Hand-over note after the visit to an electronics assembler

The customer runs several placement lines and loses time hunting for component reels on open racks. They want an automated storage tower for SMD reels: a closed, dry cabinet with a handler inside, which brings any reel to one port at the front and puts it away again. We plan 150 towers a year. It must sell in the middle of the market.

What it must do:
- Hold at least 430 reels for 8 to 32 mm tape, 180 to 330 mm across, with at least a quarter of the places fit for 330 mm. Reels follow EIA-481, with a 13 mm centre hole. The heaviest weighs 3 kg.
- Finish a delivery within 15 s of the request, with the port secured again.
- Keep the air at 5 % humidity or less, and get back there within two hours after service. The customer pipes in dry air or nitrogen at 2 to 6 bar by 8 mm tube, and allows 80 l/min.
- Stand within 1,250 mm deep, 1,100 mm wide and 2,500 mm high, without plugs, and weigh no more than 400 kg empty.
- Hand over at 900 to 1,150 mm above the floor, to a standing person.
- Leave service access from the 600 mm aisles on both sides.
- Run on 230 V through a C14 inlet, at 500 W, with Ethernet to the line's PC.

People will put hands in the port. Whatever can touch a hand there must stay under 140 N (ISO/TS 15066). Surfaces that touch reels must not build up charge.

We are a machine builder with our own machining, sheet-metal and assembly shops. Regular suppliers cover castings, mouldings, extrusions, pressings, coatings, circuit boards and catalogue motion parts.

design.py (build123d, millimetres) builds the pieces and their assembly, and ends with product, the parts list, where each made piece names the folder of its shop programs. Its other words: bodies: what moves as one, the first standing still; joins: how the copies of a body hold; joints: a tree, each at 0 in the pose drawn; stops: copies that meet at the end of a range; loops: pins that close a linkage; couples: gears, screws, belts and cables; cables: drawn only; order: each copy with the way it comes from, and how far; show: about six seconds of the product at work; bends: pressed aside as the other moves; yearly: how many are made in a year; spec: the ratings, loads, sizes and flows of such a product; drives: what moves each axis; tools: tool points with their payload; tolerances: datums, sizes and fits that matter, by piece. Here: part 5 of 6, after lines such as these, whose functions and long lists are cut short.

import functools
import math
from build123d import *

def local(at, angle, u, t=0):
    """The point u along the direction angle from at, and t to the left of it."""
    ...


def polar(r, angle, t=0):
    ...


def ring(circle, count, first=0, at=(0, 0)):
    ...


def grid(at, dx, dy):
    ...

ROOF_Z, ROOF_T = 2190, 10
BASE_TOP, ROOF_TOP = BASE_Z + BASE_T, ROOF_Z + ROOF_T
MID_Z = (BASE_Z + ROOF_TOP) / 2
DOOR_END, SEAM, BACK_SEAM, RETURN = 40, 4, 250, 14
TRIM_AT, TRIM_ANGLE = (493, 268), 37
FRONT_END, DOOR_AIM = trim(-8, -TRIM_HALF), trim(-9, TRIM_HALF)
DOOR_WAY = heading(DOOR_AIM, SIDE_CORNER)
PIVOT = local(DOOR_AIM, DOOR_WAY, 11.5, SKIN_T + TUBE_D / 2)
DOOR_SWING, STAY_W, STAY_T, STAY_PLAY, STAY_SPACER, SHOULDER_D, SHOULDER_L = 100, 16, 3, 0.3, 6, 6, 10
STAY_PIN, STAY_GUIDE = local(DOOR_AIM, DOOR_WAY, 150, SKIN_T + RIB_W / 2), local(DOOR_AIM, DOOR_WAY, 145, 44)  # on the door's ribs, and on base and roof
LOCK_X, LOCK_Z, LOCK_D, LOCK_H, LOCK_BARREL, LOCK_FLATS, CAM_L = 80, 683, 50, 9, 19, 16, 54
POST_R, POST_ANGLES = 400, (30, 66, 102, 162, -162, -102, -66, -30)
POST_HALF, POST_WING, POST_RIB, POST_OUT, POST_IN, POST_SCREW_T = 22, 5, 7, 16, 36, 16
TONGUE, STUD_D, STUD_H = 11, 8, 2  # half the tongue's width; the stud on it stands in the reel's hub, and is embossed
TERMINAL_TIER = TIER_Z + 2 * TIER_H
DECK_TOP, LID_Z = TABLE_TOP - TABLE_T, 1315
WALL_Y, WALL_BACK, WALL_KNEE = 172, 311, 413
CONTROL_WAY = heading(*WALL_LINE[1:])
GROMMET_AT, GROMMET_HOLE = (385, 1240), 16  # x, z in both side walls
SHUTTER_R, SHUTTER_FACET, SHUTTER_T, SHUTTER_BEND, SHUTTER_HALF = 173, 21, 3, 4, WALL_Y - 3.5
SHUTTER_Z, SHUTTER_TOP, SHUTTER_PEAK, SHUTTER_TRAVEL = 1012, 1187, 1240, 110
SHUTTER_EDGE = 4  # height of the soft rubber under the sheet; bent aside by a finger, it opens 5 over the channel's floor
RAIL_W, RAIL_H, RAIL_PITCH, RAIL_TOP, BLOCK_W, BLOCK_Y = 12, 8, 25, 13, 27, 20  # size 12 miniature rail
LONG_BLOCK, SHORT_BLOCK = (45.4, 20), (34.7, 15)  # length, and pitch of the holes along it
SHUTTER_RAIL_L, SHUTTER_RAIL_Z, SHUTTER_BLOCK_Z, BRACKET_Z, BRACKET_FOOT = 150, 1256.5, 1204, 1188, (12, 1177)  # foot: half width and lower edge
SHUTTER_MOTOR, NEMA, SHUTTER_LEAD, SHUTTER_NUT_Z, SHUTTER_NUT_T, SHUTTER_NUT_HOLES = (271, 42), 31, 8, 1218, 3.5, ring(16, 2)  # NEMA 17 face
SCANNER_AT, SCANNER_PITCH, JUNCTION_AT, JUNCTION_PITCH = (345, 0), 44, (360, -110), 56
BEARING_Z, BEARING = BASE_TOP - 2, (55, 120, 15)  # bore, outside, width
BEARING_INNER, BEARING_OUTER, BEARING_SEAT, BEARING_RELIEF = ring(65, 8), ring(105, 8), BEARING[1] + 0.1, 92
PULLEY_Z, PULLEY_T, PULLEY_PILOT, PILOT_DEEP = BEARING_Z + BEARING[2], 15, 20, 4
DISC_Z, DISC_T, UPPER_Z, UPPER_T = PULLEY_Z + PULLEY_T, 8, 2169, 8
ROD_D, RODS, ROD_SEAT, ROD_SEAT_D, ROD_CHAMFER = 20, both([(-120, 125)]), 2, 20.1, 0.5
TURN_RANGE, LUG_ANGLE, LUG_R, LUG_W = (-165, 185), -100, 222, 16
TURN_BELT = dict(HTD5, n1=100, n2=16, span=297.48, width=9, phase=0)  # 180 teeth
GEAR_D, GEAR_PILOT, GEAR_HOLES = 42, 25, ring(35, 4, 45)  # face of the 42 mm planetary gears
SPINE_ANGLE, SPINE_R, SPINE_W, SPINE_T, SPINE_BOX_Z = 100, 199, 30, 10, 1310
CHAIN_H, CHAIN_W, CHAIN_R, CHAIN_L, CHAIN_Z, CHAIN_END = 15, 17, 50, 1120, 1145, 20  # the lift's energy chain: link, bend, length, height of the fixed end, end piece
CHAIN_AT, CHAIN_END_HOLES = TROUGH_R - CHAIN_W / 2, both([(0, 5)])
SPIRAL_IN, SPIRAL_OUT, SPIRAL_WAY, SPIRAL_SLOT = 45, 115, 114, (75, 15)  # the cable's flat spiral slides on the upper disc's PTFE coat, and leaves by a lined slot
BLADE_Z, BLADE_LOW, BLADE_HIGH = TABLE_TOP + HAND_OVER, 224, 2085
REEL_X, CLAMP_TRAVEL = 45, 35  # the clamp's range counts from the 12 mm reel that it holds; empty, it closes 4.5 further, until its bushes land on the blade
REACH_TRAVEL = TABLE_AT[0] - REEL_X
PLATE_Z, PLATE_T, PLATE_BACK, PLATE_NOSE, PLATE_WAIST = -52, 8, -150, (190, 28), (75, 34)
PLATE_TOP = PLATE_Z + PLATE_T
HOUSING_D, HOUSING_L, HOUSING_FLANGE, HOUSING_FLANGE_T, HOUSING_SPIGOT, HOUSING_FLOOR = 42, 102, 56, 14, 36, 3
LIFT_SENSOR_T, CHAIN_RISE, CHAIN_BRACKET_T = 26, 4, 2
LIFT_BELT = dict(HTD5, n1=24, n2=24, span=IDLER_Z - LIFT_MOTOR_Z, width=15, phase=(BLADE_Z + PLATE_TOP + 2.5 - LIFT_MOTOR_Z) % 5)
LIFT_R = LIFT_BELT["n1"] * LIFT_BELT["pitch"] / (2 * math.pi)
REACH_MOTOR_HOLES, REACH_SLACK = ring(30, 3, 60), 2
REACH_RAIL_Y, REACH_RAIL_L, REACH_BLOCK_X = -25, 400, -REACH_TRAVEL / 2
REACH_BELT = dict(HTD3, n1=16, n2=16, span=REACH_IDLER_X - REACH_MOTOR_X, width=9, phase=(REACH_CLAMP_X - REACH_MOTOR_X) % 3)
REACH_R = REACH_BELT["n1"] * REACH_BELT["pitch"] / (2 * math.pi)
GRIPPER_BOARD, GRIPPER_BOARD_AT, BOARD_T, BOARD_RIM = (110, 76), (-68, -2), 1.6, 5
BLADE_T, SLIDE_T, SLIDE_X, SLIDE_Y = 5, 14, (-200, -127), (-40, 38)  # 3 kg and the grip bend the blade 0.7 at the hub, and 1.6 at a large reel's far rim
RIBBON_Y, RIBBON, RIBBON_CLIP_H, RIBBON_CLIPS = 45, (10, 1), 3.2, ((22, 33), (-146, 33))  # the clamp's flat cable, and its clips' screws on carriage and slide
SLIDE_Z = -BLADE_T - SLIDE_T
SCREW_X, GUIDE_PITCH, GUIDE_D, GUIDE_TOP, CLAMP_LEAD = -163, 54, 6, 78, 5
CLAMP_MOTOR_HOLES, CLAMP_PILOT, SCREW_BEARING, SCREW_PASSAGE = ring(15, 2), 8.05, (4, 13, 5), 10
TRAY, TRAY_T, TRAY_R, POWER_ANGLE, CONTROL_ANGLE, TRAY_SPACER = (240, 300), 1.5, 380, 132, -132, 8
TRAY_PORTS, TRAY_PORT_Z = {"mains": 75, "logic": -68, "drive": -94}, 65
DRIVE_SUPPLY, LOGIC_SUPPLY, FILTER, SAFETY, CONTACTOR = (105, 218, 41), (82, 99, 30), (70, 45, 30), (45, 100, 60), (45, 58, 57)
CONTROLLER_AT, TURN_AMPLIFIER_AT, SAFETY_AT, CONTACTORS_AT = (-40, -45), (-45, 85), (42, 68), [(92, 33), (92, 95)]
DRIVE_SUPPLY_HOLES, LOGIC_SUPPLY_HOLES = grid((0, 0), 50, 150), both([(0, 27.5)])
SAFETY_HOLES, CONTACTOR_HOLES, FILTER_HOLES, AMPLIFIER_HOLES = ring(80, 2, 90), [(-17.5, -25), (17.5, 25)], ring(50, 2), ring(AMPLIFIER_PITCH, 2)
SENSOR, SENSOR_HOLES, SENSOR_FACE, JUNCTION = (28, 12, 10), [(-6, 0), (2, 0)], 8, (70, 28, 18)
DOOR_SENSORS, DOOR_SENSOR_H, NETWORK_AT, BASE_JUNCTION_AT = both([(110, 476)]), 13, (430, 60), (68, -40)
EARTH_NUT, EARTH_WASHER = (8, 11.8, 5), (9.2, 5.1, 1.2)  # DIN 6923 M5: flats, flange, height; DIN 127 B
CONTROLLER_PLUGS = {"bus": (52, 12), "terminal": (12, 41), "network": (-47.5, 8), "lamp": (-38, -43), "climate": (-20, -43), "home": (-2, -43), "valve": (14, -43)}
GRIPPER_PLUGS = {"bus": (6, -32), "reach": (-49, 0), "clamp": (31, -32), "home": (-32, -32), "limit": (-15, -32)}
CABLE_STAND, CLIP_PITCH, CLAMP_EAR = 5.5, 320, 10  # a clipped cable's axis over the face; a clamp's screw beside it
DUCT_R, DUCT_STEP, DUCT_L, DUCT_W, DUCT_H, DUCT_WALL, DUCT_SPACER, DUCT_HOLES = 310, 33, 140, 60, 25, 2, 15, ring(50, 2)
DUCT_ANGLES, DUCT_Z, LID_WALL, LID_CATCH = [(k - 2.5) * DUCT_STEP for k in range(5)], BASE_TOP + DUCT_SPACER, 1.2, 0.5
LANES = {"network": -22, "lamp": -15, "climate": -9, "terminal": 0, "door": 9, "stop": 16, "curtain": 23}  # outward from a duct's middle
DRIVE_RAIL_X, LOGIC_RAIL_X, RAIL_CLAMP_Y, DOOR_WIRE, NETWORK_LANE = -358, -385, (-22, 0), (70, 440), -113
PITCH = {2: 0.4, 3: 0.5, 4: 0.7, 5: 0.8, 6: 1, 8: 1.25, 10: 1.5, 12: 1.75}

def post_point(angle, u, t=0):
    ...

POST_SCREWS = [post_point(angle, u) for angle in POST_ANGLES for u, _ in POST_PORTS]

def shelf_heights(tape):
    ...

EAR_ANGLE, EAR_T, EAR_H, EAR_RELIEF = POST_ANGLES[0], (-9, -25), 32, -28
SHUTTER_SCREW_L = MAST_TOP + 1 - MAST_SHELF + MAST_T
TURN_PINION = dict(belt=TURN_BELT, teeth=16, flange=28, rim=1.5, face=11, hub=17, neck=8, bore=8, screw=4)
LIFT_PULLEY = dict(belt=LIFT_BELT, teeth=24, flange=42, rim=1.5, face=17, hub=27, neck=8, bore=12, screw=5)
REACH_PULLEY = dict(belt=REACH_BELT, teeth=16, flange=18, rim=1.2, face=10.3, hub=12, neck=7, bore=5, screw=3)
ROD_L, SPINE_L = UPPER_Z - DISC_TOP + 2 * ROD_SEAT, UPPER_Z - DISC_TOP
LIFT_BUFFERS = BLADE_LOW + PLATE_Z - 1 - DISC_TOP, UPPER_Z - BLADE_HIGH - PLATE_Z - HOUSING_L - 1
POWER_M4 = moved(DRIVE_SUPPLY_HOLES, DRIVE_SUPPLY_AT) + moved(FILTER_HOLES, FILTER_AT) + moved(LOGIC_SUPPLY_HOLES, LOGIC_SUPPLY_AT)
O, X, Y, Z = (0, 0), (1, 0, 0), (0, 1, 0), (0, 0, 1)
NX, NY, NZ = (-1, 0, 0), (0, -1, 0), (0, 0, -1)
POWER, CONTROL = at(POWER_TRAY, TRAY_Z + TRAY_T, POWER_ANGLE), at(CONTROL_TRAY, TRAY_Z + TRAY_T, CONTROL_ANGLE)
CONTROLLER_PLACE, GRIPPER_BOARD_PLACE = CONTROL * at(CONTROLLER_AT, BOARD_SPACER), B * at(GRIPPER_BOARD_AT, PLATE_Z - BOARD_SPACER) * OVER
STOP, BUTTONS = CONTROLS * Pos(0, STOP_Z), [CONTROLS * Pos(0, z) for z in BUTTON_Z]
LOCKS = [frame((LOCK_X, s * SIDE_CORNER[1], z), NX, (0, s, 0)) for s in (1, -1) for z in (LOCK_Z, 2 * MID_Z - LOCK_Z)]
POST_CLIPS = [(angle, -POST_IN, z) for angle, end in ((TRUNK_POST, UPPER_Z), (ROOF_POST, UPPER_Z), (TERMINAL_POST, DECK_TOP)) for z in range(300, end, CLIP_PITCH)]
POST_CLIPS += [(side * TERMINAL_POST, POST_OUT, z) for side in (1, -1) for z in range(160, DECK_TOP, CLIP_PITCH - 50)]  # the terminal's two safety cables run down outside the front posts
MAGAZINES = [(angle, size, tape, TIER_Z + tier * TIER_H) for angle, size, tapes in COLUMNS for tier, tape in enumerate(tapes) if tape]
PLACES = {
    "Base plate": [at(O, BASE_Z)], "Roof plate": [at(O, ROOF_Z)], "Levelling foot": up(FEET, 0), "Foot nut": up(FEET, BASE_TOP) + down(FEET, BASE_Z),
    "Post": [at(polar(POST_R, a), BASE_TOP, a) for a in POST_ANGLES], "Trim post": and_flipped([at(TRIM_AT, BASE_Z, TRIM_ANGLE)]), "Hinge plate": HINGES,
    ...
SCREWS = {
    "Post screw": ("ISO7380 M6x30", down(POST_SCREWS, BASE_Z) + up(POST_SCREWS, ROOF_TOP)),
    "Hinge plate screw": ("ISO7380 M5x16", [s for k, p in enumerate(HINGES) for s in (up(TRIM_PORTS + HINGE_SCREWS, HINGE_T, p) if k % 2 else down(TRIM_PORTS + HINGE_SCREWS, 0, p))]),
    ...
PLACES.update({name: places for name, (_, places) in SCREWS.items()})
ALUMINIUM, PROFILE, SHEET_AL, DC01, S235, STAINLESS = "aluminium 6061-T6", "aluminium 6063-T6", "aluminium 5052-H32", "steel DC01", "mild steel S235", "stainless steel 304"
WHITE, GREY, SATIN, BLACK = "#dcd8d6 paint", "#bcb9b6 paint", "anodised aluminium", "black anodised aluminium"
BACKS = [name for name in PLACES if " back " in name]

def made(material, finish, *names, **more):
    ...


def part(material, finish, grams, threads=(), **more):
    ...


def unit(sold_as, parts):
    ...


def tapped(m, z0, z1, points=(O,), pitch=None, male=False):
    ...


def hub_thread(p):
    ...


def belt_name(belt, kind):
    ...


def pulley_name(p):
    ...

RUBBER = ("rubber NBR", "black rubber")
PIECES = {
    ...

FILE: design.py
    **made(ALUMINIUM, WHITE, "Roof plate"), **made(PROFILE, SATIN, "Post", "Trim post"), **made(ALUMINIUM, BLACK, "Slide", "Upper jaw", "Jaw block"),
    **made(DC01, WHITE, "Lower front panel", "Upper front panel", "Front rib", "Door", "Door rib", "Corner panel", "Corner rib", "Back panel", "Back rib",
           "Terminal deck", "Terminal lid", "Right wall", "Left wall", "Port ceiling", "Hood"),
    **made(S235, WHITE, "Hinge tube", "Door stile", "Panel stile"), **made(STAINLESS, "stainless steel", "Hinge plate", "Door stay", "Blade", "Shield", "Jaw weight", "Shutter mast", "Chain bracket"),
    **made(S235, "zinc steel", "Shutter bracket"),  # the target of the shutter's safety switch
    **made(SHEET_AL, "aluminium", *BACKS, "Chain trough"), **made(SHEET_AL, "aluminium", "Small shelf", "Large shelf", set=True), **made(SHEET_AL, WHITE, "Shutter"), **made(SHEET_AL, GREY, "Control plate"),
    **made("acetal (POM)", "#1c1c1e plastic", "Table"), **made("acetal (POM)", "white plastic", "Table pin"),  # both are cut from the dissipative grade
    **made("stainless steel 303", "stainless steel", "Stop post", "Top pivot"), **made("hardened shaft steel", "polished steel", "Lift rod"),
    **made("brass C360", "brass", "Clamp gear"), **made("galvanised steel DX51D", "zinc steel", "Power tray", "Power cover", "Control tray"), **made("FR4", "green", "Gripper board", "Controller board"),
    **{name: {"bought": size} for name, (size, _) in SCREWS.items()},
    **{name: {"bought": size} for name, size in {
        "Foot nut": "ISO4032 M12", "Shutter washer": "ISO7089 M3", "Hinge pin": "ISO2338 6x24", "Stay pin nut": "ISO7040 M5", "Earth nut": "ISO7040 M5", "Earth stud": "STUD M5x12",
        "Clinch nut": "CLINCH M4", "Mast nut": "CLINCH M4", "Rib nut": "CLINCH M5", "Ceiling nut": "CLINCH M3", "Tray nut": "CLINCH M3", "Cover nut": "CLINCH M4", "Base gland": "GLAND M12",
        "Top bearing inner ring": "BEARING 6002", "Top bearing outer ring": "BEARING 6002", "Screw bearing inner ring": "BEARING 624", "Screw bearing outer ring": "BEARING 624"}.items()},
    # housing
    **unit("machine foot M12 x 80, steel base 60 on rubber, 500 kg", {"Levelling foot": part("zinc steel", "zinc steel", 125, tapped(12, 31, 111, male=True))}),
    **unit("thrust washer 6.2 x 9.5 x 1.5, acetal", {"Hinge washer": part("acetal (POM)", "white plastic", 0.1)}),
    **unit("clip-on edge trim, U 5 x 12, PVC, cut to length", {"Front edge trim": part("PVC", "black plastic", 38), "Hood edge trim": part("PVC", "black plastic", 24)}),
    **unit("self-adhesive foam sealing strip 12 x 4, soft EPDM, 4 kPa at 30 %", {"Panel seal": part("foam", "black foam", 5)}),
    **unit("self-adhesive foam sealing strip 8 x 4, soft EPDM, 4 kPa at 30 %", {name: part("foam", "black foam", 2) for name in ("Door seal", "Front seal")}),
    **unit("self-adhesive foam sealing strip 8 x 6, soft EPDM, 4 kPa at 30 %", {"Seam seal": part("foam", "black foam", 12), "Wall seal": part("foam", "black foam", 1.8)}),
    **unit("self-adhesive foam sealing strip 4 x 6, soft EPDM, 4 kPa at 30 %", {"Hinge seal": part("foam", "black foam", 6)}),
    **unit("self-adhesive foam sealing tape 8 x 1.5, soft EPDM, 4 kPa at 30 %", {"Back seal": part("foam", "black foam", 3)}),
    **unit("shoulder screw 6 x 10, M5, ISO 7379, 12.9", {name: part("alloy steel 12.9", "blackened steel", 5.9, tapped(5, -2.4, -9.5, male=True)) for name in ("Stay pin", "Stay guide pin")}),
    **unit("nylon round spacer M6 x 6, plain, outside 12", {name: part("PA6", "white plastic", 0.6) for name in ("Stay pin spacer", "Stay guide spacer")}),
    **unit("cam lock 19 x 14, ramped cam 54, round escutcheon 50, keyed alike", {
        "Lock body": part("zinc die-cast", "chrome", 75, tapped(LOCK_BARREL, 0, -RETURN, pitch=1, male=True)), "Lock plug": part("zinc die-cast", "chrome", 16),
        "Lock nut": part("zinc steel", "zinc steel", 4, tapped(LOCK_BARREL, 0, 4, pitch=1)), "Lock cam": part("zinc steel", "zinc steel", 21)}),
    **unit("IEC appliance inlet with switch and fuse, C14, 10 A, snap-in, 1.2 mm", {"Mains inlet": part("PA6", "black plastic", 28)}),
    **unit("insulating boot for a C14 inlet with switch, soft PVC", {"Inlet boot": part("TPE", "black rubber", 13)}),
    **unit("2/2 solenoid valve 24 V 2 W, normally closed, 0 to 8 bar, push-in 8, with throttle and silencer", {"Purge valve": part("aluminium", "black paint", 120)}),
    **unit("push-in bulkhead fitting M14 x 1, tube 8", {"Air fitting": part("brass", "nickel", 24, tapped(14, 0, -20, pitch=1, male=True)), "Air fitting nut": part("brass", "nickel", 3, tapped(14, 0, 4, pitch=1))}),
    **unit("SMD reel 180, 8 mm tape, EIA-481", {"Small reel": part("PS", "#2f62b5 plastic", 130, prop=True)}),
    **unit("SMD reel 330, 8 mm tape, EIA-481", {"Large reel": part("PS", "white plastic", 520, prop=True)}),
    # terminal
    **unit("diffuse photoelectric sensor M8, 24 V, PNP", {
        "Table sensor": part("stainless steel", "black plastic", 8, tapped(8, 0, -29, pitch=1, male=True)), "Table sensor nut": part("brass", "nickel", 3, tapped(8, 0, 4, pitch=1))}),
    **unit("safety light curtain 20 x 10, 96 high, resolution 14, 24 V, two safe outputs, blanking, sender or receiver", {"Light curtain": part("PC", "black plastic", 35, tapped(3, 0, 8))}),
    **unit("cable grommet, hole 16, bore 12, groove 1.5", {name: part(*RUBBER, 1) for name in ("Grommet", "Tray grommet")}),
    **unit("rubber buffer 9 x 10, 90 Shore A, with a steel sleeve for M3", {"Shutter buffer": part(*RUBBER, 1)}),
    **unit(f"soft rubber strip {SHUTTER_T} x {SHUTTER_EDGE}, NBR, 40 Shore A, cut to length", {"Shutter edge": part(*RUBBER, 6)}),
    **unit("emergency stop mushroom 22 mm, head 28, guard collar 44, twist release, 2 NC", {
        "Stop button body": part("PA6", "#e8961e plastic", 14, tapped(22, -0.5, -13, pitch=1.5, male=True)), "Stop button head": part("PA6", "#c0281e plastic", 9),
        "Stop button contacts": part("PA6", "grey plastic", 28), "Stop button nut": part("PA6", "grey plastic", 4, tapped(22, 0, 6, pitch=1.5))}),
    **unit("vandal-proof push button 19 mm, momentary, ring lit 24 V, 2 A", {
        "Push button": part("stainless steel", "stainless steel", 22, tapped(19, 0, -16, pitch=1, male=True)), "Push button nut": part("brass", "nickel", 3, tapped(19, 0, 3, pitch=1))}),
    **unit("fixed-mount barcode scanner, 24 V 3 W, TTL serial", {"Barcode scanner": part("zinc die-cast", "black paint", 110, tapped(3, 0, 6, ring(SCANNER_PITCH, 2, 90)))}),
    **unit(f"profile rail and carriage miniature 12, standard, {SHUTTER_RAIL_L} long, 2.84 kN", {
        "Shutter rail": part("bearing steel", "steel", 98), "Shutter rail block": part("bearing steel", "steel", 34, tapped(3, RAIL_TOP, RAIL_TOP - 3.5, grid(O, SHORT_BLOCK[1], BLOCK_Y)))}),
    **unit(f"lead screw stepper motor 17 x 34, Tr8 x 8, {SHUTTER_SCREW_L} long, 1.3 A, 0.26 N m", {
        "Shutter motor": part("laminated steel", "black paint", 214, tapped(3, 0, -4.5, grid(O, NEMA, NEMA))), "Shutter lead screw": part(STAINLESS, "steel", 48),
        "Shutter nut": part("brass", "brass", 14, tapped(3, 0, SHUTTER_NUT_T, SHUTTER_NUT_HOLES))}),
    # turn
    **unit("bolted crossed roller bearing 55 x 120 x 15, static 29.5 kN, sealed", {
        "Turn bearing outer ring": part("bearing steel", "steel", 620), "Turn bearing inner ring": part("bearing steel", "steel", 380, tapped(5, 0, BEARING[2], BEARING_INNER))}),
    **unit(belt_name(TURN_BELT, "endless"), {"Turn belt": part("rubber", "black rubber", 28, flexible=True)}),
    **unit(pulley_name(TURN_PINION), {"Turn pinion": part(ALUMINIUM, "aluminium", 20, hub_thread(TURN_PINION))}),
    **unit("flat brushless planetary gear motor 45 mm, 24 V 70 W, 16:1, 1.8 N m, encoder", {
        "Turn gearbox": part("steel", "steel", 360, tapped(4, 0, -8, GEAR_HOLES)), "Turn motor": part("steel", "black paint", 150),
        "Turn encoder": part("PA6", "black plastic", 15), "Turn shaft": part("steel C45", "steel", 15)}),
    **unit("aluminium round spacer M6 x 30, plain, outside 12", {"Motor plate spacer": part(ALUMINIUM, "aluminium", 6.5)}),
    **unit("aluminium round spacer M3 x 16, plain, outside 6", {"Sensor spacer": part(ALUMINIUM, "aluminium", 0.9)}),
    **unit("aluminium round spacer M3 x 6, plain, outside 6", {name: part(ALUMINIUM, "aluminium", 0.3) for name in ("Gripper board spacer", "Reach motor spacer", "Controller spacer")}),
    **unit("aluminium round spacer M4 x 8, plain, outside 8", {"Tray spacer": part(ALUMINIUM, "aluminium", 0.8)}),
    **unit("rubber buffer sleeve 12 x 20 x 15", {"Stop buffer": part(*RUBBER, 4)}),
    **unit(f"oval grommet for a slot {SPIRAL_SLOT[0]} x {SPIRAL_SLOT[1]}, groove {UPPER_T}", {"Slot grommet": part(*RUBBER, 4)}),
    # lift
    **unit(f"energy chain {CHAIN_H} x {CHAIN_W}, bend radius {CHAIN_R}, {CHAIN_L} long, with two end pieces and strain relief", {
        "Chain end": part("PA6-GF30", "black plastic", 6, [{"male": False, "d": 3, "pitch": PITCH[3], "from": [side * CHAIN_W / 2, 0, CHAIN_END / 2 + z], "to": [side * (CHAIN_W / 2 - 5), 0, CHAIN_END / 2 + z]}
                                                            for side in (-1, 1) for _, z in CHAIN_END_HOLES])}),
    **unit(f"rubber buffer sleeve 20 x 32 x {LIFT_BUFFERS[0]}, 90 Shore A", {"Lower lift buffer": part(*RUBBER, 32)}),
    **unit(f"rubber buffer sleeve 20 x {HOUSING_D} x {LIFT_BUFFERS[1]}, 90 Shore A", {"Upper lift buffer": part(*RUBBER, 46)}),

    **unit("servo planetary gear motor 42 mm, 24 V 150 W, 12:1, 2.5 N m, brake 0.4 N m, encoder", {
        "Lift gearbox": part("steel", "steel", 380, tapped(4, 0, -8, GEAR_HOLES)), "Lift motor": part("steel", "black paint", 480), "Lift brake": part("steel", "black steel", 160),
        "Lift encoder": part("PA6", "black plastic", 20), "Lift shaft": part("steel C45", "steel", 42)}),
    **unit("parallel key DIN 6885 form B, 4 x 4 x 16", {"Lift key": part("steel C45", "steel", 2)}),
    **unit(pulley_name(LIFT_PULLEY) + ", keyway", {"Lift pulley": part(ALUMINIUM, "aluminium", 59, hub_thread(LIFT_PULLEY))}),
    **unit(belt_name(LIFT_BELT, "steel cords, welded endless"), {"Lift belt": part("rubber", "black rubber", 250, flexible=True)}),
    **unit("toothed idler pulley HTD 5M, 24 teeth, 15 mm belt, on two ball bearings, bore 6", {"Lift idler": part(ALUMINIUM, "aluminium", 45), "Lift idler core": part("bearing steel", "steel", 22)}),
    **unit("servo amplifier 24 V, 10 A lasting, 20 A peak, CANopen, brake output, brake chopper, safe torque off, safe limited speed and position, safe torque range", {
        name: part("aluminium", "black paint", 205, tapped(4, 0, 6, AMPLIFIER_HOLES)) for name in ("Lift amplifier", "Turn amplifier")}),
    **unit("bore circlip DIN 472 32 x 1.2", {"Circlip": part("spring steel", "black steel", 2.5, flexible=True)}),
    **unit("linear ball bush 20 x 32 x 42, standard, sealed, 882 N", {"Lift ball bush": part("bearing steel", "steel", 90)}),
    # reach
    **unit(f"profile rail and carriage miniature 12, long, {REACH_RAIL_L} long, 3.72 kN", {
        "Reach rail": part("bearing steel", "steel", 260), "Reach rail block": part("bearing steel", "steel", 54, tapped(3, RAIL_TOP, RAIL_TOP - 3.5, grid(O, LONG_BLOCK[1], BLOCK_Y)))}),
    **unit("self-adhesive rubber pad 20 x 10 x 3, 90 Shore A", {"Reach buffer": part(*RUBBER, 0.7)}),
    **unit("flat brushless planetary gear motor 42 mm, 24 V 30 W, 5:1, 0.35 N m, encoder", {
        "Reach gearbox": part("steel", "steel", 130, tapped(3, 0, -8, REACH_MOTOR_HOLES)), "Reach motor": part("steel", "black paint", 80),
        "Reach encoder": part("PA6", "black plastic", 8), "Reach shaft": part("steel C45", "steel", 5)}),
    **unit(pulley_name(REACH_PULLEY), {"Reach pulley": part(ALUMINIUM, "aluminium", 7, hub_thread(REACH_PULLEY))}),
    **unit(belt_name(REACH_BELT, "endless"), {"Reach belt": part("rubber", "#e4dcc0 rubber", 18, flexible=True)}),
    **unit("toothed idler pulley HTD 3M, 16 teeth, 9 mm belt, on two ball bearings, bore 3", {"Reach idler": part(ALUMINIUM, "aluminium", 4), "Reach idler core": part("bearing steel", "steel", 4)}),
    # clamp
    **unit(f"hardened linear shaft 6 h6 x {GUIDE_TOP - SLIDE_Z}, chamfered", {"Guide rod": part("bearing steel 100Cr6", "polished steel", 21)}),
    **unit("linear ball bush 6 x 12 x 35, long, two ball circuits, 324 N, moment 2.2 N m", {"Jaw ball bush": part("bearing steel", "steel", 16)}),
    **unit("press-on shaft collar 6 x 10 x 3", {"Jaw stop ring": part(STAINLESS, "stainless steel", 1.2)}),
    **unit(f"high-helix lead screw 6 x 5 with flanged polymer nut, {GUIDE_TOP + BLADE_T} long, journal 4 with flat", {"Clamp lead screw": part(STAINLESS, "stainless steel", 17), "Clamp nut": part("acetal (POM)", "white plastic", 2)}),
    **unit("planetary gear motor 19 mm, 24 V 6 W, 19:1, 400 rpm, 0.1 N m, encoder", {
        "Clamp gearbox": part("steel", "steel", 31, tapped(2, 0, -4.5, CLAMP_MOTOR_HOLES)), "Clamp motor": part("steel", "black paint", 34),
        "Clamp encoder": part("PA6", "black plastic", 3), "Clamp shaft": part("steel C45", "steel", 2)}),
    **unit("self-adhesive rubber pad 30 x 40 x 1.5, ESD", {"Jaw pad": part(*RUBBER, 2.2)}),
    **unit("flat cable clamp for 10 x 1, one screw M3", {"Ribbon clip": part("PA6", "black plastic", 0.5)}),
    # electrics
    **unit("switch-mode power supply 110-240 V in, 24 V 450 W, 18.8 A, 150 % peak, 218 x 105 x 41", {"Drive supply": part("aluminium", "aluminium", 1190, tapped(4, 0, 6, DRIVE_SUPPLY_HOLES))}),
    **unit("switch-mode power supply 110-240 V in, 24 V 50 W, 2.2 A, 99 x 82 x 30", {"Logic supply": part("aluminium", "aluminium", 230, tapped(4, 0, 6, LOGIC_SUPPLY_HOLES))}),
    **unit("configurable safety controller 24 V, 6 two-channel inputs, 4 safe outputs, screw base", {"Safety controller": part("PC", "yellow plastic", 250, tapped(4, 0, 6, SAFETY_HOLES))}),
    **unit("contactor 25 A at 24 V DC, coil 24 V 3 W with suppressor, mirror contact", {"Contactor": part("PA6", "grey plastic", 225, tapped(4, 0, 6, CONTACTOR_HOLES))}),
    **unit("mains line filter 250 V 6 A", {"Line filter": part("steel", "zinc steel", 150, tapped(4, 0, 6, FILTER_HOLES))}),
    **unit("LED cabinet lamp 24 V 3 W", {"Lamp": part("PC", "white plastic", 60)}),
    **unit("temperature and humidity sensor 24 V, 0-10 V", {"Climate sensor": part("ABS", "grey plastic", 25)}),
    **unit("earth ring lug M5, bare, 2.5 mm2", {"Earth terminal": part("copper", "tin", 1.5)}),
    **unit("serrated flange nut M5, class 8, zinc plated, DIN 6923", {"Earth stud nut": part("zinc steel", "zinc steel", 2.1, tapped(5, 0, EARTH_NUT[2]))}),
    **unit("spring lock washer M5, DIN 127 B, 5.1 x 9.2 x 1.2", {"Earth washer": part("spring steel", "zinc steel", 0.4)}),
    **unit(f"cable duct {DUCT_W} x {DUCT_H}, PVC, cut to {DUCT_L}", {"Cable duct": part("PVC", "grey plastic", 41)}),
    **unit(f"clip-on lid for cable duct {DUCT_W}, PVC, cut to {DUCT_L}", {"Cable duct lid": part("PVC", "grey plastic", 18)}),
    **unit(f"aluminium round spacer M4 x {DUCT_SPACER}, plain, outside 8", {"Duct spacer": part(ALUMINIUM, "aluminium", 1.4)}),
    **unit("self-adhesive cable clip 13 x 13 with strap, for bundles to 8", {f"{name} clip": part("PA6", "white plastic", 0.5) for name in ("Post", "Trough", "Base")}),
    **unit("screw-down cable clamp for 8, one screw M3", {"Cable clamp": part("PA6", "black plastic", 1)}),
    **unit("RJ45 network plug, shielded", {"Network plug": part("PC", "grey plastic", 4)}),
    **unit("inductive proximity sensor 28 x 12 x 10, top-sensing, range 5 mm on all metals, 24 V, PNP", {f"{name} sensor": part("PBT-GF30", "black plastic", 8) for name in ("Turn", "Shutter")}),
    **unit("inductive proximity sensor 28 x 12 x 10, end-sensing, range 5 mm on all metals, 24 V, PNP", {f"{name} sensor": part("PBT-GF30", "black plastic", 8) for name in ("Lift", "Reach")}),
    **unit("inductive safety switch 28 x 12 x 10, top-sensing, range 5 mm, 24 V, two channels", {"Shutter switch": part("PBT-GF30", "yellow plastic", 8)}),
    **unit("inductive safety door switch 28 x 12 x 13, top-sensing, range 5 mm, 24 V, two channels", {"Door sensor": part("PBT-GF30", "yellow plastic", 10)}),
    **unit("fused junction box 70 x 28 x 18, 24 V 30 A, blade fuses 15, 7.5, 3 and 2 A", {"Base junction box": part("PBT-GF30", "grey plastic", 55)}),
    **unit("fused junction box 70 x 28 x 18, 24 V 20 A, blade fuse 3 A", {"Column junction box": part("PBT-GF30", "grey plastic", 50)}),
    **unit("plug-in junction box 70 x 28 x 18, 24 V 12 A", {"Terminal junction box": part("PBT-GF30", "grey plastic", 45)}),
}


# ---------------------------------------------------------------- bodies, joins and joints
def each(*kinds):
    """All copies of a kind, or the one copy that is named."""
    return [name for kind in kinds for name in ([f"{kind}-{k + 1}" for k in range(len(PLACES[kind]))] if kind in PLACES else [kind])]


def some(kind, *numbers):
    return [f"{kind}-{n}" for n in numbers]


def one_to_one(kind, other, how):
    return [[a, b, how] for a, b in zip(each(kind), each(other))]


def all_to(other, how, *kinds):
    return [[name, other, how] for name in each(*kinds)]


@functools.cache
def by_place(kind):
    return {tuple(round(v) for v in place.position): name for name, place in zip(each(kind), PLACES[kind])}


def standing_at(kind, place):
    return by_place(kind)[tuple(round(v) for v in place)]


def magazine_copies(angle, size, tape, z):
    """The back and the shelves of one magazine."""
    centre = polar(size["r"], angle)
    return standing_at(f"{size['name']} back {tape} mm", Vector(*centre, z)), [standing_at(f"{size['name']} shelf", Vector(*centre, z + h)) for h in shelf_heights(tape)]


MAGAZINE_COPIES = [magazine_copies(*magazine) for magazine in MAGAZINES]
STORED = [(reel, standing_at(f"{size} shelf", place.position)) for size in ("Small", "Large") for reel, place in zip(each(f"{size} reel"), PLACES[f"{size} reel"]) if reel != "Small reel-1"]
SIDES = {"right": (1, 1, (1, 2)), "left": (-1, 2, (3, 4))}  # sign of y, the door's number, the numbers of its pairs
LOCK_NAMES = [f"{side} {level} lock" for side in SIDES for level in ("lower", "upper")]
STAY_NAMES = ["right lower stay", "right upper stay", "left upper stay", "left lower stay"]
TURN_DRIVE, LIFT_DRIVE = each("Turn gearbox", "Turn motor", "Turn encoder"), each("Lift gearbox", "Lift motor", "Lift brake", "Lift encoder")
REACH_DRIVE, CLAMP_DRIVE = each("Reach gearbox", "Reach motor", "Reach encoder"), each("Clamp gearbox", "Clamp motor", "Clamp encoder")
BODIES = {
    "frame": ["Base plate-1"],
    "column": each("Turn bearing inner ring", "Turn pulley", "Lower disc", "Upper disc", "Lift rod", "Spine", "Lower lift buffer", "Upper lift buffer", "Top pivot", "Top bearing inner ring",
                   "Lift motor bracket", *LIFT_DRIVE, "Lift belt", "Lift idler core", "Idler fork", "Lift amplifier", "Column junction box", "Column screw", "Rod screw", "Spine screw",
                   "Lift bracket screw", "Lift gear screw", "Lift amplifier screw", "Idler axle screw", "Belt tension screw with nylon patch", "Top pivot screw", "Column junction box screw",
                   "Centring plug", "Centring plug screw", "Slot grommet", "Cable clamp-2", "Cable clamp screw-2", "Chain trough", "Trough screw", "Trough clip", "Chain end-1", *some("Chain end screw", 1, 2)),
    "carriage": each("Carriage plate", "Bush housing", "Bush spacer", "Circlip", "Lift ball bush", "Lift belt clamp", "Lift clamp plate", "Gripper board", "Gripper board spacer",
                     "Arm", "Reach rail", "Reach buffer", *REACH_DRIVE, "Reach motor spacer", "Reach belt", "Reach idler core", "Lift sensor", "Reach sensor", "Bush housing screw", "Lift clamp screw",
                     "Clamp plate screw", "Gripper board screw", "Arm screw", "Reach rail screw", "Reach motor screw", "Reach idler screw", "Lift sensor screw", "Reach sensor screw",
                     "Chain bracket", "Chain bracket screw", "Chain end-2", *some("Chain end screw", 3, 4), "Ribbon clip-1", "Ribbon clip screw-1"),
    "gripper": each("Slide", "Reach rail block", "Reach belt clamp", "Blade", "Guide rod", "Jaw stop ring", "Shield", "Screw bearing outer ring", *CLAMP_DRIVE, "Slide screw", "Blade screw", "Clamp motor screw",
                    "Shield screw", "Ribbon clip-2", "Ribbon clip screw-2", "Small reel-1"),
    "jaw": each("Upper jaw", "Jaw pad", "Jaw block", "Jaw ball bush", "Jaw weight", "Clamp nut", "Jaw screw", "Clamp nut screw"),
    "shutter": each("Shutter", "Shutter edge", "Shutter bracket", "Shutter rail block", "Shutter nut", "Shutter nut screw with thread lock", "Shutter bracket screw", "Shutter screw", "Shutter washer"),
    "turn pinion": each("Turn shaft", "Turn pinion", "Turn pinion set screw"), "lift pulley": each("Lift shaft", "Lift key", "Lift pulley", "Lift pulley set screw"), "lift idler": each("Lift idler"),
    "reach pulley": each("Reach shaft", "Reach pulley", "Reach pulley set screw"), "reach idler": each("Reach idler"),
    "clamp screw": each("Clamp lead screw", "Screw bearing inner ring", "Clamp gear-1"), "clamp pinion": each("Clamp shaft", "Clamp gear-2"), "shutter screw": each("Shutter lead screw"),
    **{f"{side} door": [f"Door-{n}", f"Earth terminal-{n + 3}", f"Earth screw-{n}", f"Earth nut-{n}",
                        *[name for kind in ("Door rib", "Door stile", "Hinge tube", "Lock body", "Lock nut", "Stay pin", "Stay pin nut", "Stay pin spacer") for name in some(kind, *pair)]]
       for side, (_, n, pair) in SIDES.items()},
    **{name: [stay] for name, stay in zip(STAY_NAMES, each("Door stay"))},
    **{name: [f"Lock plug-{k + 1}", f"Lock cam-{k + 1}"] for k, name in enumerate(LOCK_NAMES)},
}
RIB_NUTS = {"Corner rib-1": some("Rib nut", 1, 2, 3), "Corner rib-3": some("Rib nut", 4, 5, 6), "Back rib-1": some("Rib nut", 7, 8)}
JOINS = [  # ribs and stiles are stitch welded
    *one_to_one("Hinge pin", "Hinge plate", "press"),
    *all_to("Lower front panel-1", "press", *some("Clinch nut", 1, 2, 5, 6)), *all_to("Upper front panel-1", "press", *some("Clinch nut", 3, 4, 7, 8)),
    ["Front edge trim-1", "Lower front panel-1", "clamp"], ["Front edge trim-2", "Upper front panel-1", "clamp"], ["Hood edge trim-1", "Hood-1", "clamp"],
    *[join for _, n, pair in SIDES.values() for join in (*all_to(f"Door-{n}", "weld", *some("Door rib", *pair), *some("Door stile", *pair), *some("Hinge tube", *pair)),
                                                         *all_to(f"Corner panel-{n}", "weld", *some("Corner rib", *pair), f"Panel stile-{n}"))],
    *[join for kind in ("Door seal", "Panel seal") for join in (*all_to("Base plate-1", "glue", *some(kind, 1, 4)), *all_to("Roof plate-1", "glue", *some(kind, 2, 3)))],
    *all_to("Lower front panel-1", "glue", *some("Front seal", 1, 2)), *all_to("Upper front panel-1", "glue", *some("Front seal", 3, 4)),
    ["Wall seal-1", "Right wall-1", "glue"], ["Wall seal-2", "Left wall-1", "glue"], *one_to_one("Seam seal", "Corner panel", "glue"),
    *one_to_one("Hinge seal", "Trim post", "glue"), *one_to_one("Back seal", "Corner panel", "glue"), ["Inlet boot-1", "Mains inlet-1", "press"],
    *all_to("Power tray-1", "press", "Cover nut"), *all_to("Power tray-1", "snap", "Tray grommet"), ["Slot grommet-1", "Upper disc-1", "snap"],
    *[[nut, rib_copy, "press"] for rib_copy, nuts in RIB_NUTS.items() for nut in nuts], *all_to("Port ceiling-1", "press", "Mast nut", "Ceiling nut"), *all_to("Control tray-1", "press", "Tray nut"),
    *[[clip, f"Post-{POST_ANGLES.index(angle) + 1}", "glue"] for clip, (angle, _, _) in zip(each("Post clip"), POST_CLIPS)], *all_to("Chain trough-1", "glue", "Trough clip"),
    ["Base clip-1", "Control tray-1", "glue"], *all_to("Base plate-1", "glue", *each("Base clip")[1:]), *one_to_one("Cable duct lid", "Cable duct", "snap"),
    ["Front rib-1", "Lower front panel-1", "weld"],
    *all_to("Back panel-1", "weld", "Back rib", *some("Panel stile", 3, 4)), ["Earth stud-1", "Back panel-1", "press"], ["Mains inlet-1", "Back panel-1", "snap"],
    *[join for back, shelves in MAGAZINE_COPIES for join in all_to(back, "stake", *shelves)],
    *[[reel, bed, "rests"] for reel, bed in STORED], ["Small reel-1", "Blade-1", "rests"],
    *[join for wall in ("Right wall-1", "Left wall-1") for join in all_to(wall, "weld", "Terminal deck", "Terminal lid", "Port ceiling", "Hood")], ["Hood-1", "Port ceiling-1", "weld"],
    ["Grommet-1", "Right wall-1", "snap"], ["Grommet-2", "Left wall-1", "snap"], ["Stop buffer-1", "Stop post-1", "press"],
    *one_to_one("Lower lift buffer", "Lift rod", "press"), *one_to_one("Upper lift buffer", "Lift rod", "press"), ["Top bearing outer ring-1", "Top housing-1", "press"],
    ["Top bearing inner ring-1", "Top pivot-1", "press"],  # a push fit that slides along the pivot
    *one_to_one("Circlip", "Bush housing", "snap"), *all_to("Arm-1", "glue", "Reach buffer"), *all_to("Slide-1", "press", "Guide rod"),
    ["Clamp gear-1", "Clamp lead screw-1", "glue"], ["Clamp gear-2", "Clamp shaft-1", "glue"],
    ["Shutter edge-1", "Shutter-1", "glue"], ["Jaw pad-1", "Upper jaw-1", "glue"], *all_to("Jaw block-1", "glue", "Jaw ball bush"), *one_to_one("Jaw stop ring", "Guide rod", "press"),
]


def xyz(place, point=(0, 0, 0)):
    return [round(v, 3) for v in (place * Pos(*point)).position]


def way(place, direction=Z):
    return [round(v, 5) for v in (place * Pos(*direction)).position - place.position]


def joint(name, kind, on, moves, point, axis, **more):
    return {"name": name, "type": kind, "on": on, "moves": moves, "at": list(point), "axis": list(axis), **more}


def rotor(name, on, kind, axis=Z):
    return joint(name, "hinge", on, name, xyz(PLACES[kind][-1]), axis)


LIFT_RANGE = [BLADE_LOW - BLADE_Z, BLADE_HIGH - BLADE_Z]
JOINTS = [
    joint("turn", "hinge", "frame", "column", (0, 0, PULLEY_Z), Z, range=list(TURN_RANGE)),
    joint("lift", "slide", "column", "carriage", (RODS[0][0], 0, BLADE_Z + PLATE_Z + HOUSING_L / 2), Z, range=LIFT_RANGE),
    joint("reach", "slide", "carriage", "gripper", xyz(PLACES["Reach rail block"][0], (0, 0, RAIL_H)), X, range=[0, REACH_TRAVEL], after={"shutter": SHUTTER_TRAVEL}),
    joint("clamp", "slide", "gripper", "jaw", xyz(PLACES["Jaw block"][0]), Z, range=[0, CLAMP_TRAVEL]),
    joint("shutter", "slide", "frame", "shutter", xyz(PLACES["Shutter rail block"][0], (0, 0, RAIL_H)), Z, range=[0, SHUTTER_TRAVEL]),
    rotor("turn pinion", "frame", "Turn pinion"), rotor("lift pulley", "column", "Lift pulley", X), rotor("lift idler", "column", "Lift idler", X),
    rotor("reach pulley", "carriage", "Reach pulley"), rotor("reach idler", "carriage", "Reach idler"),
    rotor("clamp screw", "gripper", "Clamp lead screw"), rotor("clamp pinion", "gripper", "Clamp gear"), rotor("shutter screw", "frame", "Shutter lead screw"),
    *[joint(f"{side} door", "hinge", "frame", f"{side} door", (PIVOT[0], s * PIVOT[1], MID_Z), (0, 0, -s), range=[0, DOOR_SWING], after={name: 90 for name in LOCK_NAMES if side in name})
      for side, (s, _, _) in SIDES.items()],
    *[joint(name, "hinge", f"{name.split()[0]} door", name, xyz(place), way(place), range=[0, 90]) for name, place in zip(LOCK_NAMES, LOCKS)],
    *[joint(name, "hinge", f"{name.split()[0]} door", name, xyz(place, (0, 0, STAY_T / 2)), Z) for name, place in zip(STAY_NAMES, PLACES["Door stay"])],
]
LOOPS = [{"between": [name, "frame"], "type": "slot", "at": xyz(place, (math.dist(STAY_PIN, STAY_GUIDE), 0, STAY_T / 2)), "axis": list(Z), "along": way(place, X)}
         for name, place in zip(STAY_NAMES, PLACES["Door stay"])]
COUPLES = [  # each belt is drawn at rest on the body that carries its pulleys; in use it runs with its clamp
    {"follows": "turn pinion", "drive": "turn", "between": ["Turn pinion-1", "Turn pulley-1"], "belt": "Turn belt-1"},
    {"follows": "lift pulley", "drive": "lift", "ratio": -math.degrees(1 / LIFT_R), "between": ["Lift pulley-1", "Lift belt clamp-1"], "belt": "Lift belt-1"},
    {"follows": "lift idler", "drive": "lift pulley", "between": ["Lift idler-1", "Lift pulley-1"], "belt": "Lift belt-1"},
    {"follows": "reach pulley", "drive": "reach", "ratio": -math.degrees(1 / REACH_R), "between": ["Reach pulley-1", "Reach belt clamp-1"], "belt": "Reach belt-1"},
    {"follows": "reach idler", "drive": "reach pulley", "between": ["Reach idler-1", "Reach pulley-1"], "belt": "Reach belt-1"},
    {"follows": "clamp screw", "drive": "clamp", "ratio": -360 / CLAMP_LEAD, "between": ["Clamp lead screw-1", "Clamp nut-1"], "unit": True},
    {"follows": "clamp pinion", "drive": "clamp screw", "ratio": -1, "between": ["Clamp gear-2", "Clamp gear-1"]},
    {"follows": "shutter screw", "drive": "shutter", "ratio": -360 / SHUTTER_LEAD, "between": ["Shutter lead screw-1", "Shutter nut-1"], "unit": True},
]
STOPS = [{"joint": f"{side} door", "at": DOOR_SWING, "between": [f"Door stay-{k}", f"Stay guide pin-{k}"]} for side, (_, _, pair) in SIDES.items() for k in pair]
DRIVES = [  # turn, lift and reach are held to their lasting currents, so that the tower stays within 500 W
    {"joint": "turn", "by": ["Turn gearbox-1", "Turn shaft-1"], "rated": 10, "peak": 10, "speed": 120},
    {"joint": "lift", "by": ["Lift gearbox-1", "Lift shaft-1"], "rated": 130, "peak": 130, "speed": 1000, "brake": True},
    {"joint": "reach", "by": ["Reach gearbox-1", "Reach shaft-1"], "rated": 40, "peak": 40, "speed": 500},
    {"joint": "clamp", "by": ["Clamp gearbox-1", "Clamp shaft-1"], "rated": 25, "peak": 25, "speed": 30},  # the driver's current limit sets the grip
    {"joint": "shutter", "by": ["Shutter motor-1", "Shutter lead screw-1"], "rated": 40, "peak": 60, "speed": 80},  # the drivers' 0.74 A hold the closing edge to 60 N
]


# ---------------------------------------------------------------- order of assembly
def put(what, direction=Z, travel=100, **more):
    return {"put": each(*what.split(", ")) if isinstance(what, str) else list(what), "from": list(direction), "travel": travel, **more}


def first(name):
    return {"put": [name if name[0] == "@" else each(name)[0]]}


def fit(*kinds, direction=Z, travel=60):
    """Screws and the like come in along an axis of their own: one step for each way."""
    steps = {}
    for name in each(*kinds):
        kind, number = name.rsplit("-", 1)
        steps.setdefault(tuple(way(PLACES[kind][int(number) - 1], direction)), []).append(name)
    return [put(names, key, travel) for key, names in steps.items()]


def group(name, *steps):
    return {"group": name, "steps": list(steps)}


def rail_screws(axis, covered, aside):
    """The block is pushed along to free the screws under it."""
    names = each(f"{axis} rail screw")
    return [*fit(*names[covered:]), *[{**step, "aside": {f"{axis} rail block-1": list(aside)}} for step in fit(*names[:covered])]]


def looped(belt):
    return {"put": each(belt), "in_place": "threaded"}  # an endless belt is hung on while its idler or motor is still loose


def outward(angle):
    return [round(v, 5) for v in (*polar(1, angle), 0)]


def magazine_steps(k):
    (angle, size, _, _), (back, shelves) = MAGAZINES[k], MAGAZINE_COPIES[k]
    reels = [reel for reel, bed in STORED if bed in shelves]
    return [group(f"magazine {k + 1}", first(back), put(shelves, outward(angle + 180), 2 * size["wall"]),
                  *[{"put": reels, "path": [[0, 0, STUD_H + 1], [2 * size["wall"] * v for v in outward(angle + 180)]]}] * bool(reels)),
            put([f"@magazine {k + 1}"], outward(angle), 2 * size["wall"]), *fit(*some("Magazine screw", *range(4 * k + 1, 4 * k + 5)))]


def hinge_steps(k, door, end):
    """The pin is pressed into its plate at the bench; then it slides into the door's tube."""
    washer = [put([f"Hinge washer-{door}"])] * (end < 0)
    return [group(f"hinge {k}", first(f"Hinge plate-{k}"), put([f"Hinge pin-{k}"], (0, 0, -end), 30), *washer), put([f"@hinge {k}"], (0, 0, end), 30),
            *fit(*some("Hinge plate screw", *range(4 * k - 3, 4 * k + 1)))]


def door_steps(side):
    s, n, pair = SIDES[side]
    out = outward(s * (DOOR_WAY - 90))
    return [group(f"{side} door", first(f"Door-{n}"), put(some("Door stile", *pair), (0, -s, 0)), *[put(some("Door rib", k) + some("Hinge tube", k), (0, 0, s * end), 50) for k, end in zip(pair, (-1, 1))],
                  put([f"Earth terminal-{n + 3}"]), *fit(f"Earth screw-{n}"), *fit(f"Earth nut-{n}"),
                  *fit(*some("Stay pin spacer", *pair), direction=NZ), *fit(*some("Door stay", *pair), direction=NZ), *fit(*some("Stay pin", *pair)), *fit(*some("Stay pin nut", *pair)),
                  *[put(some("Lock body", k) + some("Lock plug", k), (0, s, 0)) for k in pair], put(some("Lock nut", *pair), (0, -s, 0)), put(some("Lock cam", *pair), (0, -s, 0))),
            *fit(*some("Stay guide spacer", *pair)), put([f"@{side} door"], out, 320),
            *[step for k, end in zip(pair, (-s, s)) for step in hinge_steps(k, n, end)],
            *[{"put": some("Stay guide pin", k), "path": [[0, 0, 115 if "lower" in STAY_NAMES[k - 1] else -40], [0, -35 * s, 0], [-1000, 0, 0]]} for k in pair]]


def rib_with_nuts(name):
    return group(name.lower(), first(name), put(RIB_NUTS[name]))


def corner_steps(side):
    s, n, pair = SIDES[side]
    return [rib_with_nuts(f"Corner rib-{pair[0]}"), group(f"{side} corner", first(f"Corner panel-{n}"), put([f"Panel stile-{n}"], (0, -s, 0), 50),
                                                         put([f"@corner rib-{pair[0]}"], NZ, 50), put(some("Corner rib", pair[1])), put([f"Seam seal-{n}"], X), put([f"Back seal-{n}"], (0, -s, 0), 20)),
            put([f"@{side} corner"], outward(s * 135), 400)]


OVER_TERMINAL = [k for k, (angle, _, _, z) in enumerate(MAGAZINES) if angle == 0 and z > TERMINAL_TIER]
# The tower is built on a stand 900 high that takes it by its feet, so a straight driver reaches the screws under the base; a jig holds the posts upright.
ORDER = [
    first("Base plate"), *[step for k in (1, 2, 3, 4) for step in (group(f"foot {k}", first(f"Levelling foot-{k}"), put([f"Foot nut-{k + 4}"])), put(f"@foot {k}", NZ))],
    put(some("Foot nut", 1, 2, 3, 4)), put("Base gland"),
    put("Turn bearing outer ring, Turn bearing inner ring"), *fit("Turn bearing screw"), put("Turn pulley"),
    group("turn drive", first("Turn motor plate"), put([*TURN_DRIVE, "Turn shaft-1"]), *fit("Turn gear screw"), put("Turn pinion", NZ), *fit("Turn pinion set screw")),
    put("Motor plate spacer"), put("@turn drive"), looped("Turn belt"), *fit("Motor plate screw"),
    put("Stop post"), *fit("Stop post screw"), put("Stop buffer"), put("Sensor spacer"), put("Turn sensor, Door sensor, Purge valve"), *fit("Turn sensor screw", "Door sensor screw", "Valve screw"),
    *fit("Earth stud screw"), put("Earth stud nut"), put(some("Earth terminal", 1, 2, 3, 6)), put("Earth washer"), put(some("Earth nut", 4, 5, 6, 7)),
    put("Duct spacer"), put("Cable duct"), *fit("Duct screw"), put("Cable duct lid"), put(each("Base clip")[1:] + each("Cable clamp")[2:]), *fit(*each("Cable clamp screw")[2:]),
    group("power tray", first("Power tray"), *fit("Cover nut", travel=20), *fit("Tray grommet"), put("Drive supply, Logic supply, Line filter"), *fit(*each("Unit screw with nylon patch")[:len(POWER_M4)])),
    group("control tray", first("Control tray"), *fit("Tray nut"), put("Turn amplifier, Safety controller, Contactor, Base junction box, Controller spacer, Base clip-1"), put("Controller board"),
          *fit(*each("Unit screw with nylon patch")[len(POWER_M4):], "Base junction box screw", "Controller screw")),
    put("Tray spacer"), put("@power tray"), put("@control tray"), *fit("Tray screw"), put("Power cover"), *fit("Cover screw"),
    group("jaw", first("Jaw block"), put("Jaw ball bush"), put("Upper jaw", NZ), put("Jaw weight"), *fit("Jaw screw"), put("Jaw pad", NZ)),
    group("gripper", first("Slide"), put("Guide rod", Z, 120), put("Screw bearing outer ring, Screw bearing inner ring"), put([*CLAMP_DRIVE, "Clamp shaft-1"]), *fit("Clamp motor screw"),
          put("Clamp gear-2", NZ), put("Clamp lead screw", Z, 120), put("Clamp gear-1", NZ), put("Reach belt clamp", NZ), *fit(*some("Slide screw", 5, 6))),
    group("reach drive", {"put": [*REACH_DRIVE, "Reach shaft-1"]}, put("Reach pulley"), *fit("Reach pulley set screw")),
    group("chain bracket", first("Chain bracket"), put("Chain end-2"), *fit(*some("Chain end screw", 3, 4))),
    group("carriage", first("Carriage plate"), put("Bush housing"), *fit("Bush housing screw"), put(some("Lift ball bush", 1, 2), Z, 120), put("Bush spacer"), put(some("Lift ball bush", 3, 4)), put("Circlip"),
          put("Lift belt clamp, Lift sensor, Ribbon clip-1"), *fit("Lift clamp screw", "Lift sensor screw", "Ribbon clip screw-1"), put("@chain bracket"), *fit("Chain bracket screw"),
          put("Gripper board spacer", NZ), put("Gripper board", NZ), *fit("Gripper board screw"),
          put("Arm"), *fit("Arm screw"), put(some("Reach buffer", 1), X), put(some("Reach buffer", 2), NX),
          put("Reach rail, Reach rail block"), *rail_screws("Reach", 2, (100, 0, 0)), put("Reach sensor"), *fit("Reach sensor screw"),
          put("Reach motor spacer", NZ), put("@reach drive", NZ), *fit("Reach motor screw"),
          put("Reach idler, Reach idler core"), looped("Reach belt"), *fit("Reach idler screw"),
          put("@gripper"), *fit(*some("Slide screw", 1, 2, 3, 4)), put("Blade", Z, 120), put("Shield, Ribbon clip-2"), *fit("Blade screw", "Shield screw", "Ribbon clip screw-2"), put("@jaw", Z, 120), put("Clamp nut"), *fit("Clamp nut screw"),
          put("Jaw stop ring")),
    group("lift drive", first("Lift motor bracket"), put([*LIFT_DRIVE, "Lift shaft-1"], X), *fit("Lift gear screw"), *fit("Lift key", direction=X), put("Lift pulley", NX), *fit("Lift pulley set screw")),
    group("upper disc", first("Upper disc"), put("Slot grommet"), put("Cable clamp-2", NZ), *fit("Cable clamp screw-2")),
    group("column", first("Lower disc"), put("Lift rod, Spine, Lift amplifier"), put("@lift drive"),
          *fit(*some("Rod screw", 1, 2), *some("Spine screw", 1, 2), "Lift bracket screw", "Lift amplifier screw"),
          put("Chain trough", outward(SPINE_ANGLE + 180), 30), *fit("Trough screw", "Column junction box", "Trough clip"), put("Chain end-1", outward(SPINE_ANGLE + 180), 40),
          *fit("Column junction box screw", *some("Chain end screw", 1, 2)), put("Lower lift buffer", Z, ROD_L + 50), put("@carriage", Z, 1300), put("Upper lift buffer"),
          put("@upper disc"), *fit(*some("Rod screw", 3, 4), *some("Spine screw", 3, 4)), put("Top pivot"), *fit("Top pivot screw"), put("Idler fork", NX), *fit("Belt tension screw with nylon patch"),
          put("Lift idler, Lift idler core", NY), looped("Lift belt"), *fit("Idler axle screw"), put("Lift clamp plate", NX), *fit("Clamp plate screw")),
    put("@column"), put("Centring plug"), *fit("Centring plug screw", "Column screw"), put("Small reel-1", X, 300), put("Post"), *fit(*each("Post screw")[:len(POST_SCREWS)], "Post clip"),
    group("roof", first("Roof plate"), put("Lamp, Climate sensor, Cable clamp-1", NZ), *fit("Roof unit screw", "Cable clamp screw-1", "Roof plug")), put("@roof"), *fit(*each("Post screw")[len(POST_SCREWS):]),
    group("top bearing", first("Top housing"), put("Top bearing outer ring, Top bearing inner ring", NZ)), put("@top bearing"), *fit("Top housing screw"),
    *[step for k in range(len(MAGAZINES)) if k not in OVER_TERMINAL for step in magazine_steps(k)],
    group("shutter drive", first("Shutter mast"), put("Shutter motor, Shutter lead screw", NZ, 160), *fit("Shutter motor screw"), put("Shutter rail, Shutter rail block", NX), *rail_screws("Shutter", 2, (0, 0, 70)),
          put("Shutter switch, Shutter sensor", NX), *fit("Shutter switch screw", "Shutter sensor screw"), put("Shutter nut", Z, 140), put("Shutter bracket", Z, 170),
          *fit("Shutter nut screw with thread lock", "Shutter bracket screw"), put("Shutter buffer", NX), *fit("Shutter buffer screw")),
    group("ceiling", first("Port ceiling"), *fit("Mast nut", "Ceiling nut")),
    group("shutter", first("Shutter"), put("Shutter edge", NZ, 20)),
    group("terminal", first("Terminal deck"), put("Right wall, Left wall"), put("@ceiling", Z, 200), put("Hood", Z, 200), put("Terminal lid"), put("Hood edge trim", NZ),
          put("Light curtain-1", NY), put("Light curtain-2", Y), *fit("Curtain screw"), put("Table", X, 400), put("Table pin"), *fit("Table screw", "Table pin screw"), put("Table sensor", NZ), put("Table sensor nut", NZ), *fit("Grommet", direction=NZ),
          *fit("Control plate"), put("Stop button body, Stop button head", way(STOP)), *fit("Push button"), *fit("Stop button nut", "Push button nut", direction=NZ), *fit("Stop button contacts", direction=NZ),
          put("Barcode scanner, Terminal junction box", Z, 200), *fit("Scanner screw", "Terminal junction box screw"), put("@shutter", Z, 350),
          put("@shutter drive", Z, 200), *fit("Mast screw"), *fit("Shutter washer"), *fit("Shutter screw")),
    group("lower front", first("Lower front panel"), *fit(*some("Clinch nut", 1, 2, 5, 6)), put("Front rib"), put(some("Front seal", 1, 2), NX)),
    {"put": ["@lower front"], "path": [[0, 0, 20], [200, 0, 0]]}, {"put": ["@terminal"], "path": [[0, 0, 30], [500, 0, 0]]}, *fit("Terminal screw"), *[step for k in OVER_TERMINAL for step in magazine_steps(k)],
    group("upper front", first("Upper front panel"), *fit(*some("Clinch nut", 3, 4, 7, 8)), put(some("Front seal", 3, 4), NX)), put("@upper front", Z, 920),
    put("Front edge trim-1"), put("Front edge trim-2", NZ), *[put([f"Wall seal-{n}"], outward(s * (CONTROL_WAY + 90)), 20) for s, n, _ in SIDES.values()],
    *[put([f"Trim post-{n}"], outward(s * TRIM_ANGLE)) for s, n, _ in SIDES.values()], *fit("Front panel screw"), *[put([f"Hinge seal-{n}"], outward(s * (TRIM_ANGLE + 90)), 20) for s, n, _ in SIDES.values()],
    *[put(some(kind, *pair), (0, s, 0), 300) for kind in ("Panel seal", "Door seal") for s, _, pair in SIDES.values()],
    *door_steps("right"), *door_steps("left"), *corner_steps("right"), *corner_steps("left"),
    rib_with_nuts("Back rib-1"), group("back", first("Back panel"), put("Earth stud", NX), put("@back rib-1", X), put("Back rib-2", X), put(some("Panel stile", 3, 4), X),
                                       put("Earth terminal-7", X), put("Earth nut-3", X), put("Mains inlet, Air fitting", NX), put("Air fitting nut, Inlet boot", X)),
    put("@back", NX), *fit("Rib screw", "Rib locating screw"),
    put("Network plug", X),
]


# ---------------------------------------------------------------- cables
def cable(d, finish, *stops, bend=3.3):
    """Straights from corner to corner, with bends of 3.3 diameters, or wider where there is room. A name among the points gives the body of those that follow."""
    body, corners = "frame", []
    for stop in stops:
        if isinstance(stop, str):
            body = stop
        else:
            corners.append((body, Vector(stop)))
    ways = [(b - a).normalized() for (_, a), (_, b) in zip(corners, corners[1:])]
    through = [(*corners[0], ways[0])]
    for (_, last), (body, corner), (_, following), before, after in zip(corners, corners[1:], corners[2:], ways, ways[1:]):
        reach = d * math.tan(math.radians(before.get_angle(after)) / 2)
        back = max(3.3 * reach, min(bend * reach, (corner - last).length / 2, (following - corner).length / 2))
        through += [(body, corner - before * back, before), (body, corner + after * back, after)]
    through.append((*corners[-1], ways[-1]))
    kept = [stop for k, stop in enumerate(through) if k == 0 or (stop[1] - through[k - 1][1]).dot(stop[2]) > 1]
    return {"d": d, "finish": finish, "through": [[body, [round(v, 1) for v in point], [round(v, 3) for v in along]] for body, point, along in kept]}


def arch(place, start, end, height):
    """Up from one terminal, across, and down on another."""
    return [xyz(place, p) for p in (start, (*start[:2], height), (*end[:2], height), end)]


def riser(place, point, z):
    """From a terminal straight up to the height z."""
    foot = xyz(place, point)
    return [foot, (*foot[:2], z)]


def base_port(i, j, z):
    return riser(PLACES["Base junction box"][0], (16 * i, 7 * j, JUNCTION[2]), z)


def controller_port(name, z):
    return riser(CONTROLLER_PLACE, (*CONTROLLER_PLUGS[name], BOARD_T), z)


def gripper_port(name):
    return xyz(GRIPPER_BOARD_PLACE, (*GRIPPER_PLUGS[name], PLUG_H))


def terminal_port(i, j, z):
    return riser(PLACES["Terminal junction box"][0], (8 * i - 4, 8 * j, JUNCTION[2]), z)


def up_post(angle, t, z0, z1):
    """Clipped to the nose of a post."""
    return [(*post_point(angle, -POST_IN - CABLE_STAND, t), z) for z in (z0, z1)]


def in_duct(lane, k, along, z=DUCT_Z + 9):
    """A point on a lane of the k-th duct, so far from its middle."""
    return (*polar(DUCT_R + LANES[lane], DUCT_ANGLES[k], along), z)


def through_ducts(lane, count, past=20):
    """From the control tray's side through so many ducts, and on past the last one's end."""
    corners = [in_duct(lane, k, (DUCT_R + LANES[lane]) * math.tan(math.radians(DUCT_STEP / 2))) for k in range(count - 1)]
    return [in_duct(lane, 0, -DUCT_L / 2 - 12), *corners, in_duct(lane, count - 1, DUCT_L / 2 + past)]


def down_post(side):
    """Clipped to the outside of a front post, and round its wing toward the ducts."""
    out, z = POST_OUT + CABLE_STAND, DUCT_Z + 18
    return [(*post_point(side * EAR_ANGLE, u, side * t), height) for u, t, height in ((out, 0, DECK_TOP + 10), (out, 0, z), (out, 38, z), (-25, 38, z))]


def to_safety(lane, i, j, z):
    """From the first duct's mouth to the safety controller."""
    return [in_duct(lane, 0, -165, z), *safety_port(i, j, z)[::-1]]


def behind_motor(x):
    return [(x, y, BASE_TOP + CABLE_STAND) for y in (RAIL_CLAMP_Y[1] + 22, RAIL_CLAMP_Y[0] - 22)]


def door_wire(side, y):
    """From a door's switch inward on the base."""
    x, edge = DOOR_SENSORS[1]
    return [(x - SENSOR[0] / 2, side * edge, BASE_TOP + CABLE_STAND), *[(DOOR_WIRE[0], side * v, BASE_TOP + CABLE_STAND) for v in (edge, y)]]

def through_grommet(side, k, out):
    """The k-th wire from the terminal's junction box through a side wall."""
    x, z = GROMMET_AT[0] + (k % 2 - 0.5) * 5, GROMMET_AT[1] + (k // 2 - 0.5) * 5
    return [*terminal_port(k, side, z), (x, side * (WALL_Y - 22), z), (x, side * (WALL_Y + out), z)]


def out_of_tray(name, top, out):
    """From a terminal in the power tray through its grommet."""
    x = TRAY_PORTS[name]
    return [xyz(POWER, p) for p in (top, (*top[:2], TRAY_PORT_Z), (x, TRAY[1] / 2 - 25, TRAY_PORT_Z), (x, TRAY[1] / 2 + out, TRAY_PORT_Z))]


def safety_port(i, j, z):
    return riser(CONTROL, (SAFETY_AT[0] + 12 * i, SAFETY_AT[1] + 14 * j, SAFETY[2]), z)


def contactor_port(k, i, j):
    return (CONTACTORS_AT[k][0] + 12 * i, CONTACTORS_AT[k][1] + 20 * j, CONTACTOR[2])


def in_trough(u, t, z):
    return (*polar(u, SPINE_ANGLE, t), z)


def on_door(side, u, t, z):
    x, y = local(DOOR_AIM, DOOR_WAY, u, t)
    return (x, side * y, z)


def dropped(run, z):
    return [*run, (*run[-1][:2], z)]


PLUG_H, SPIRAL_Z, SPIRAL_TURNS = 4, ROOF_Z - CABLE_STAND, 2
CHAIN_TOP, RIBBON_Z = BLADE_Z + PLATE_TOP + CHAIN_RISE, [BLADE_Z + z + RIBBON_CLIP_H / 2 for z in (PLATE_TOP, -BLADE_T)]
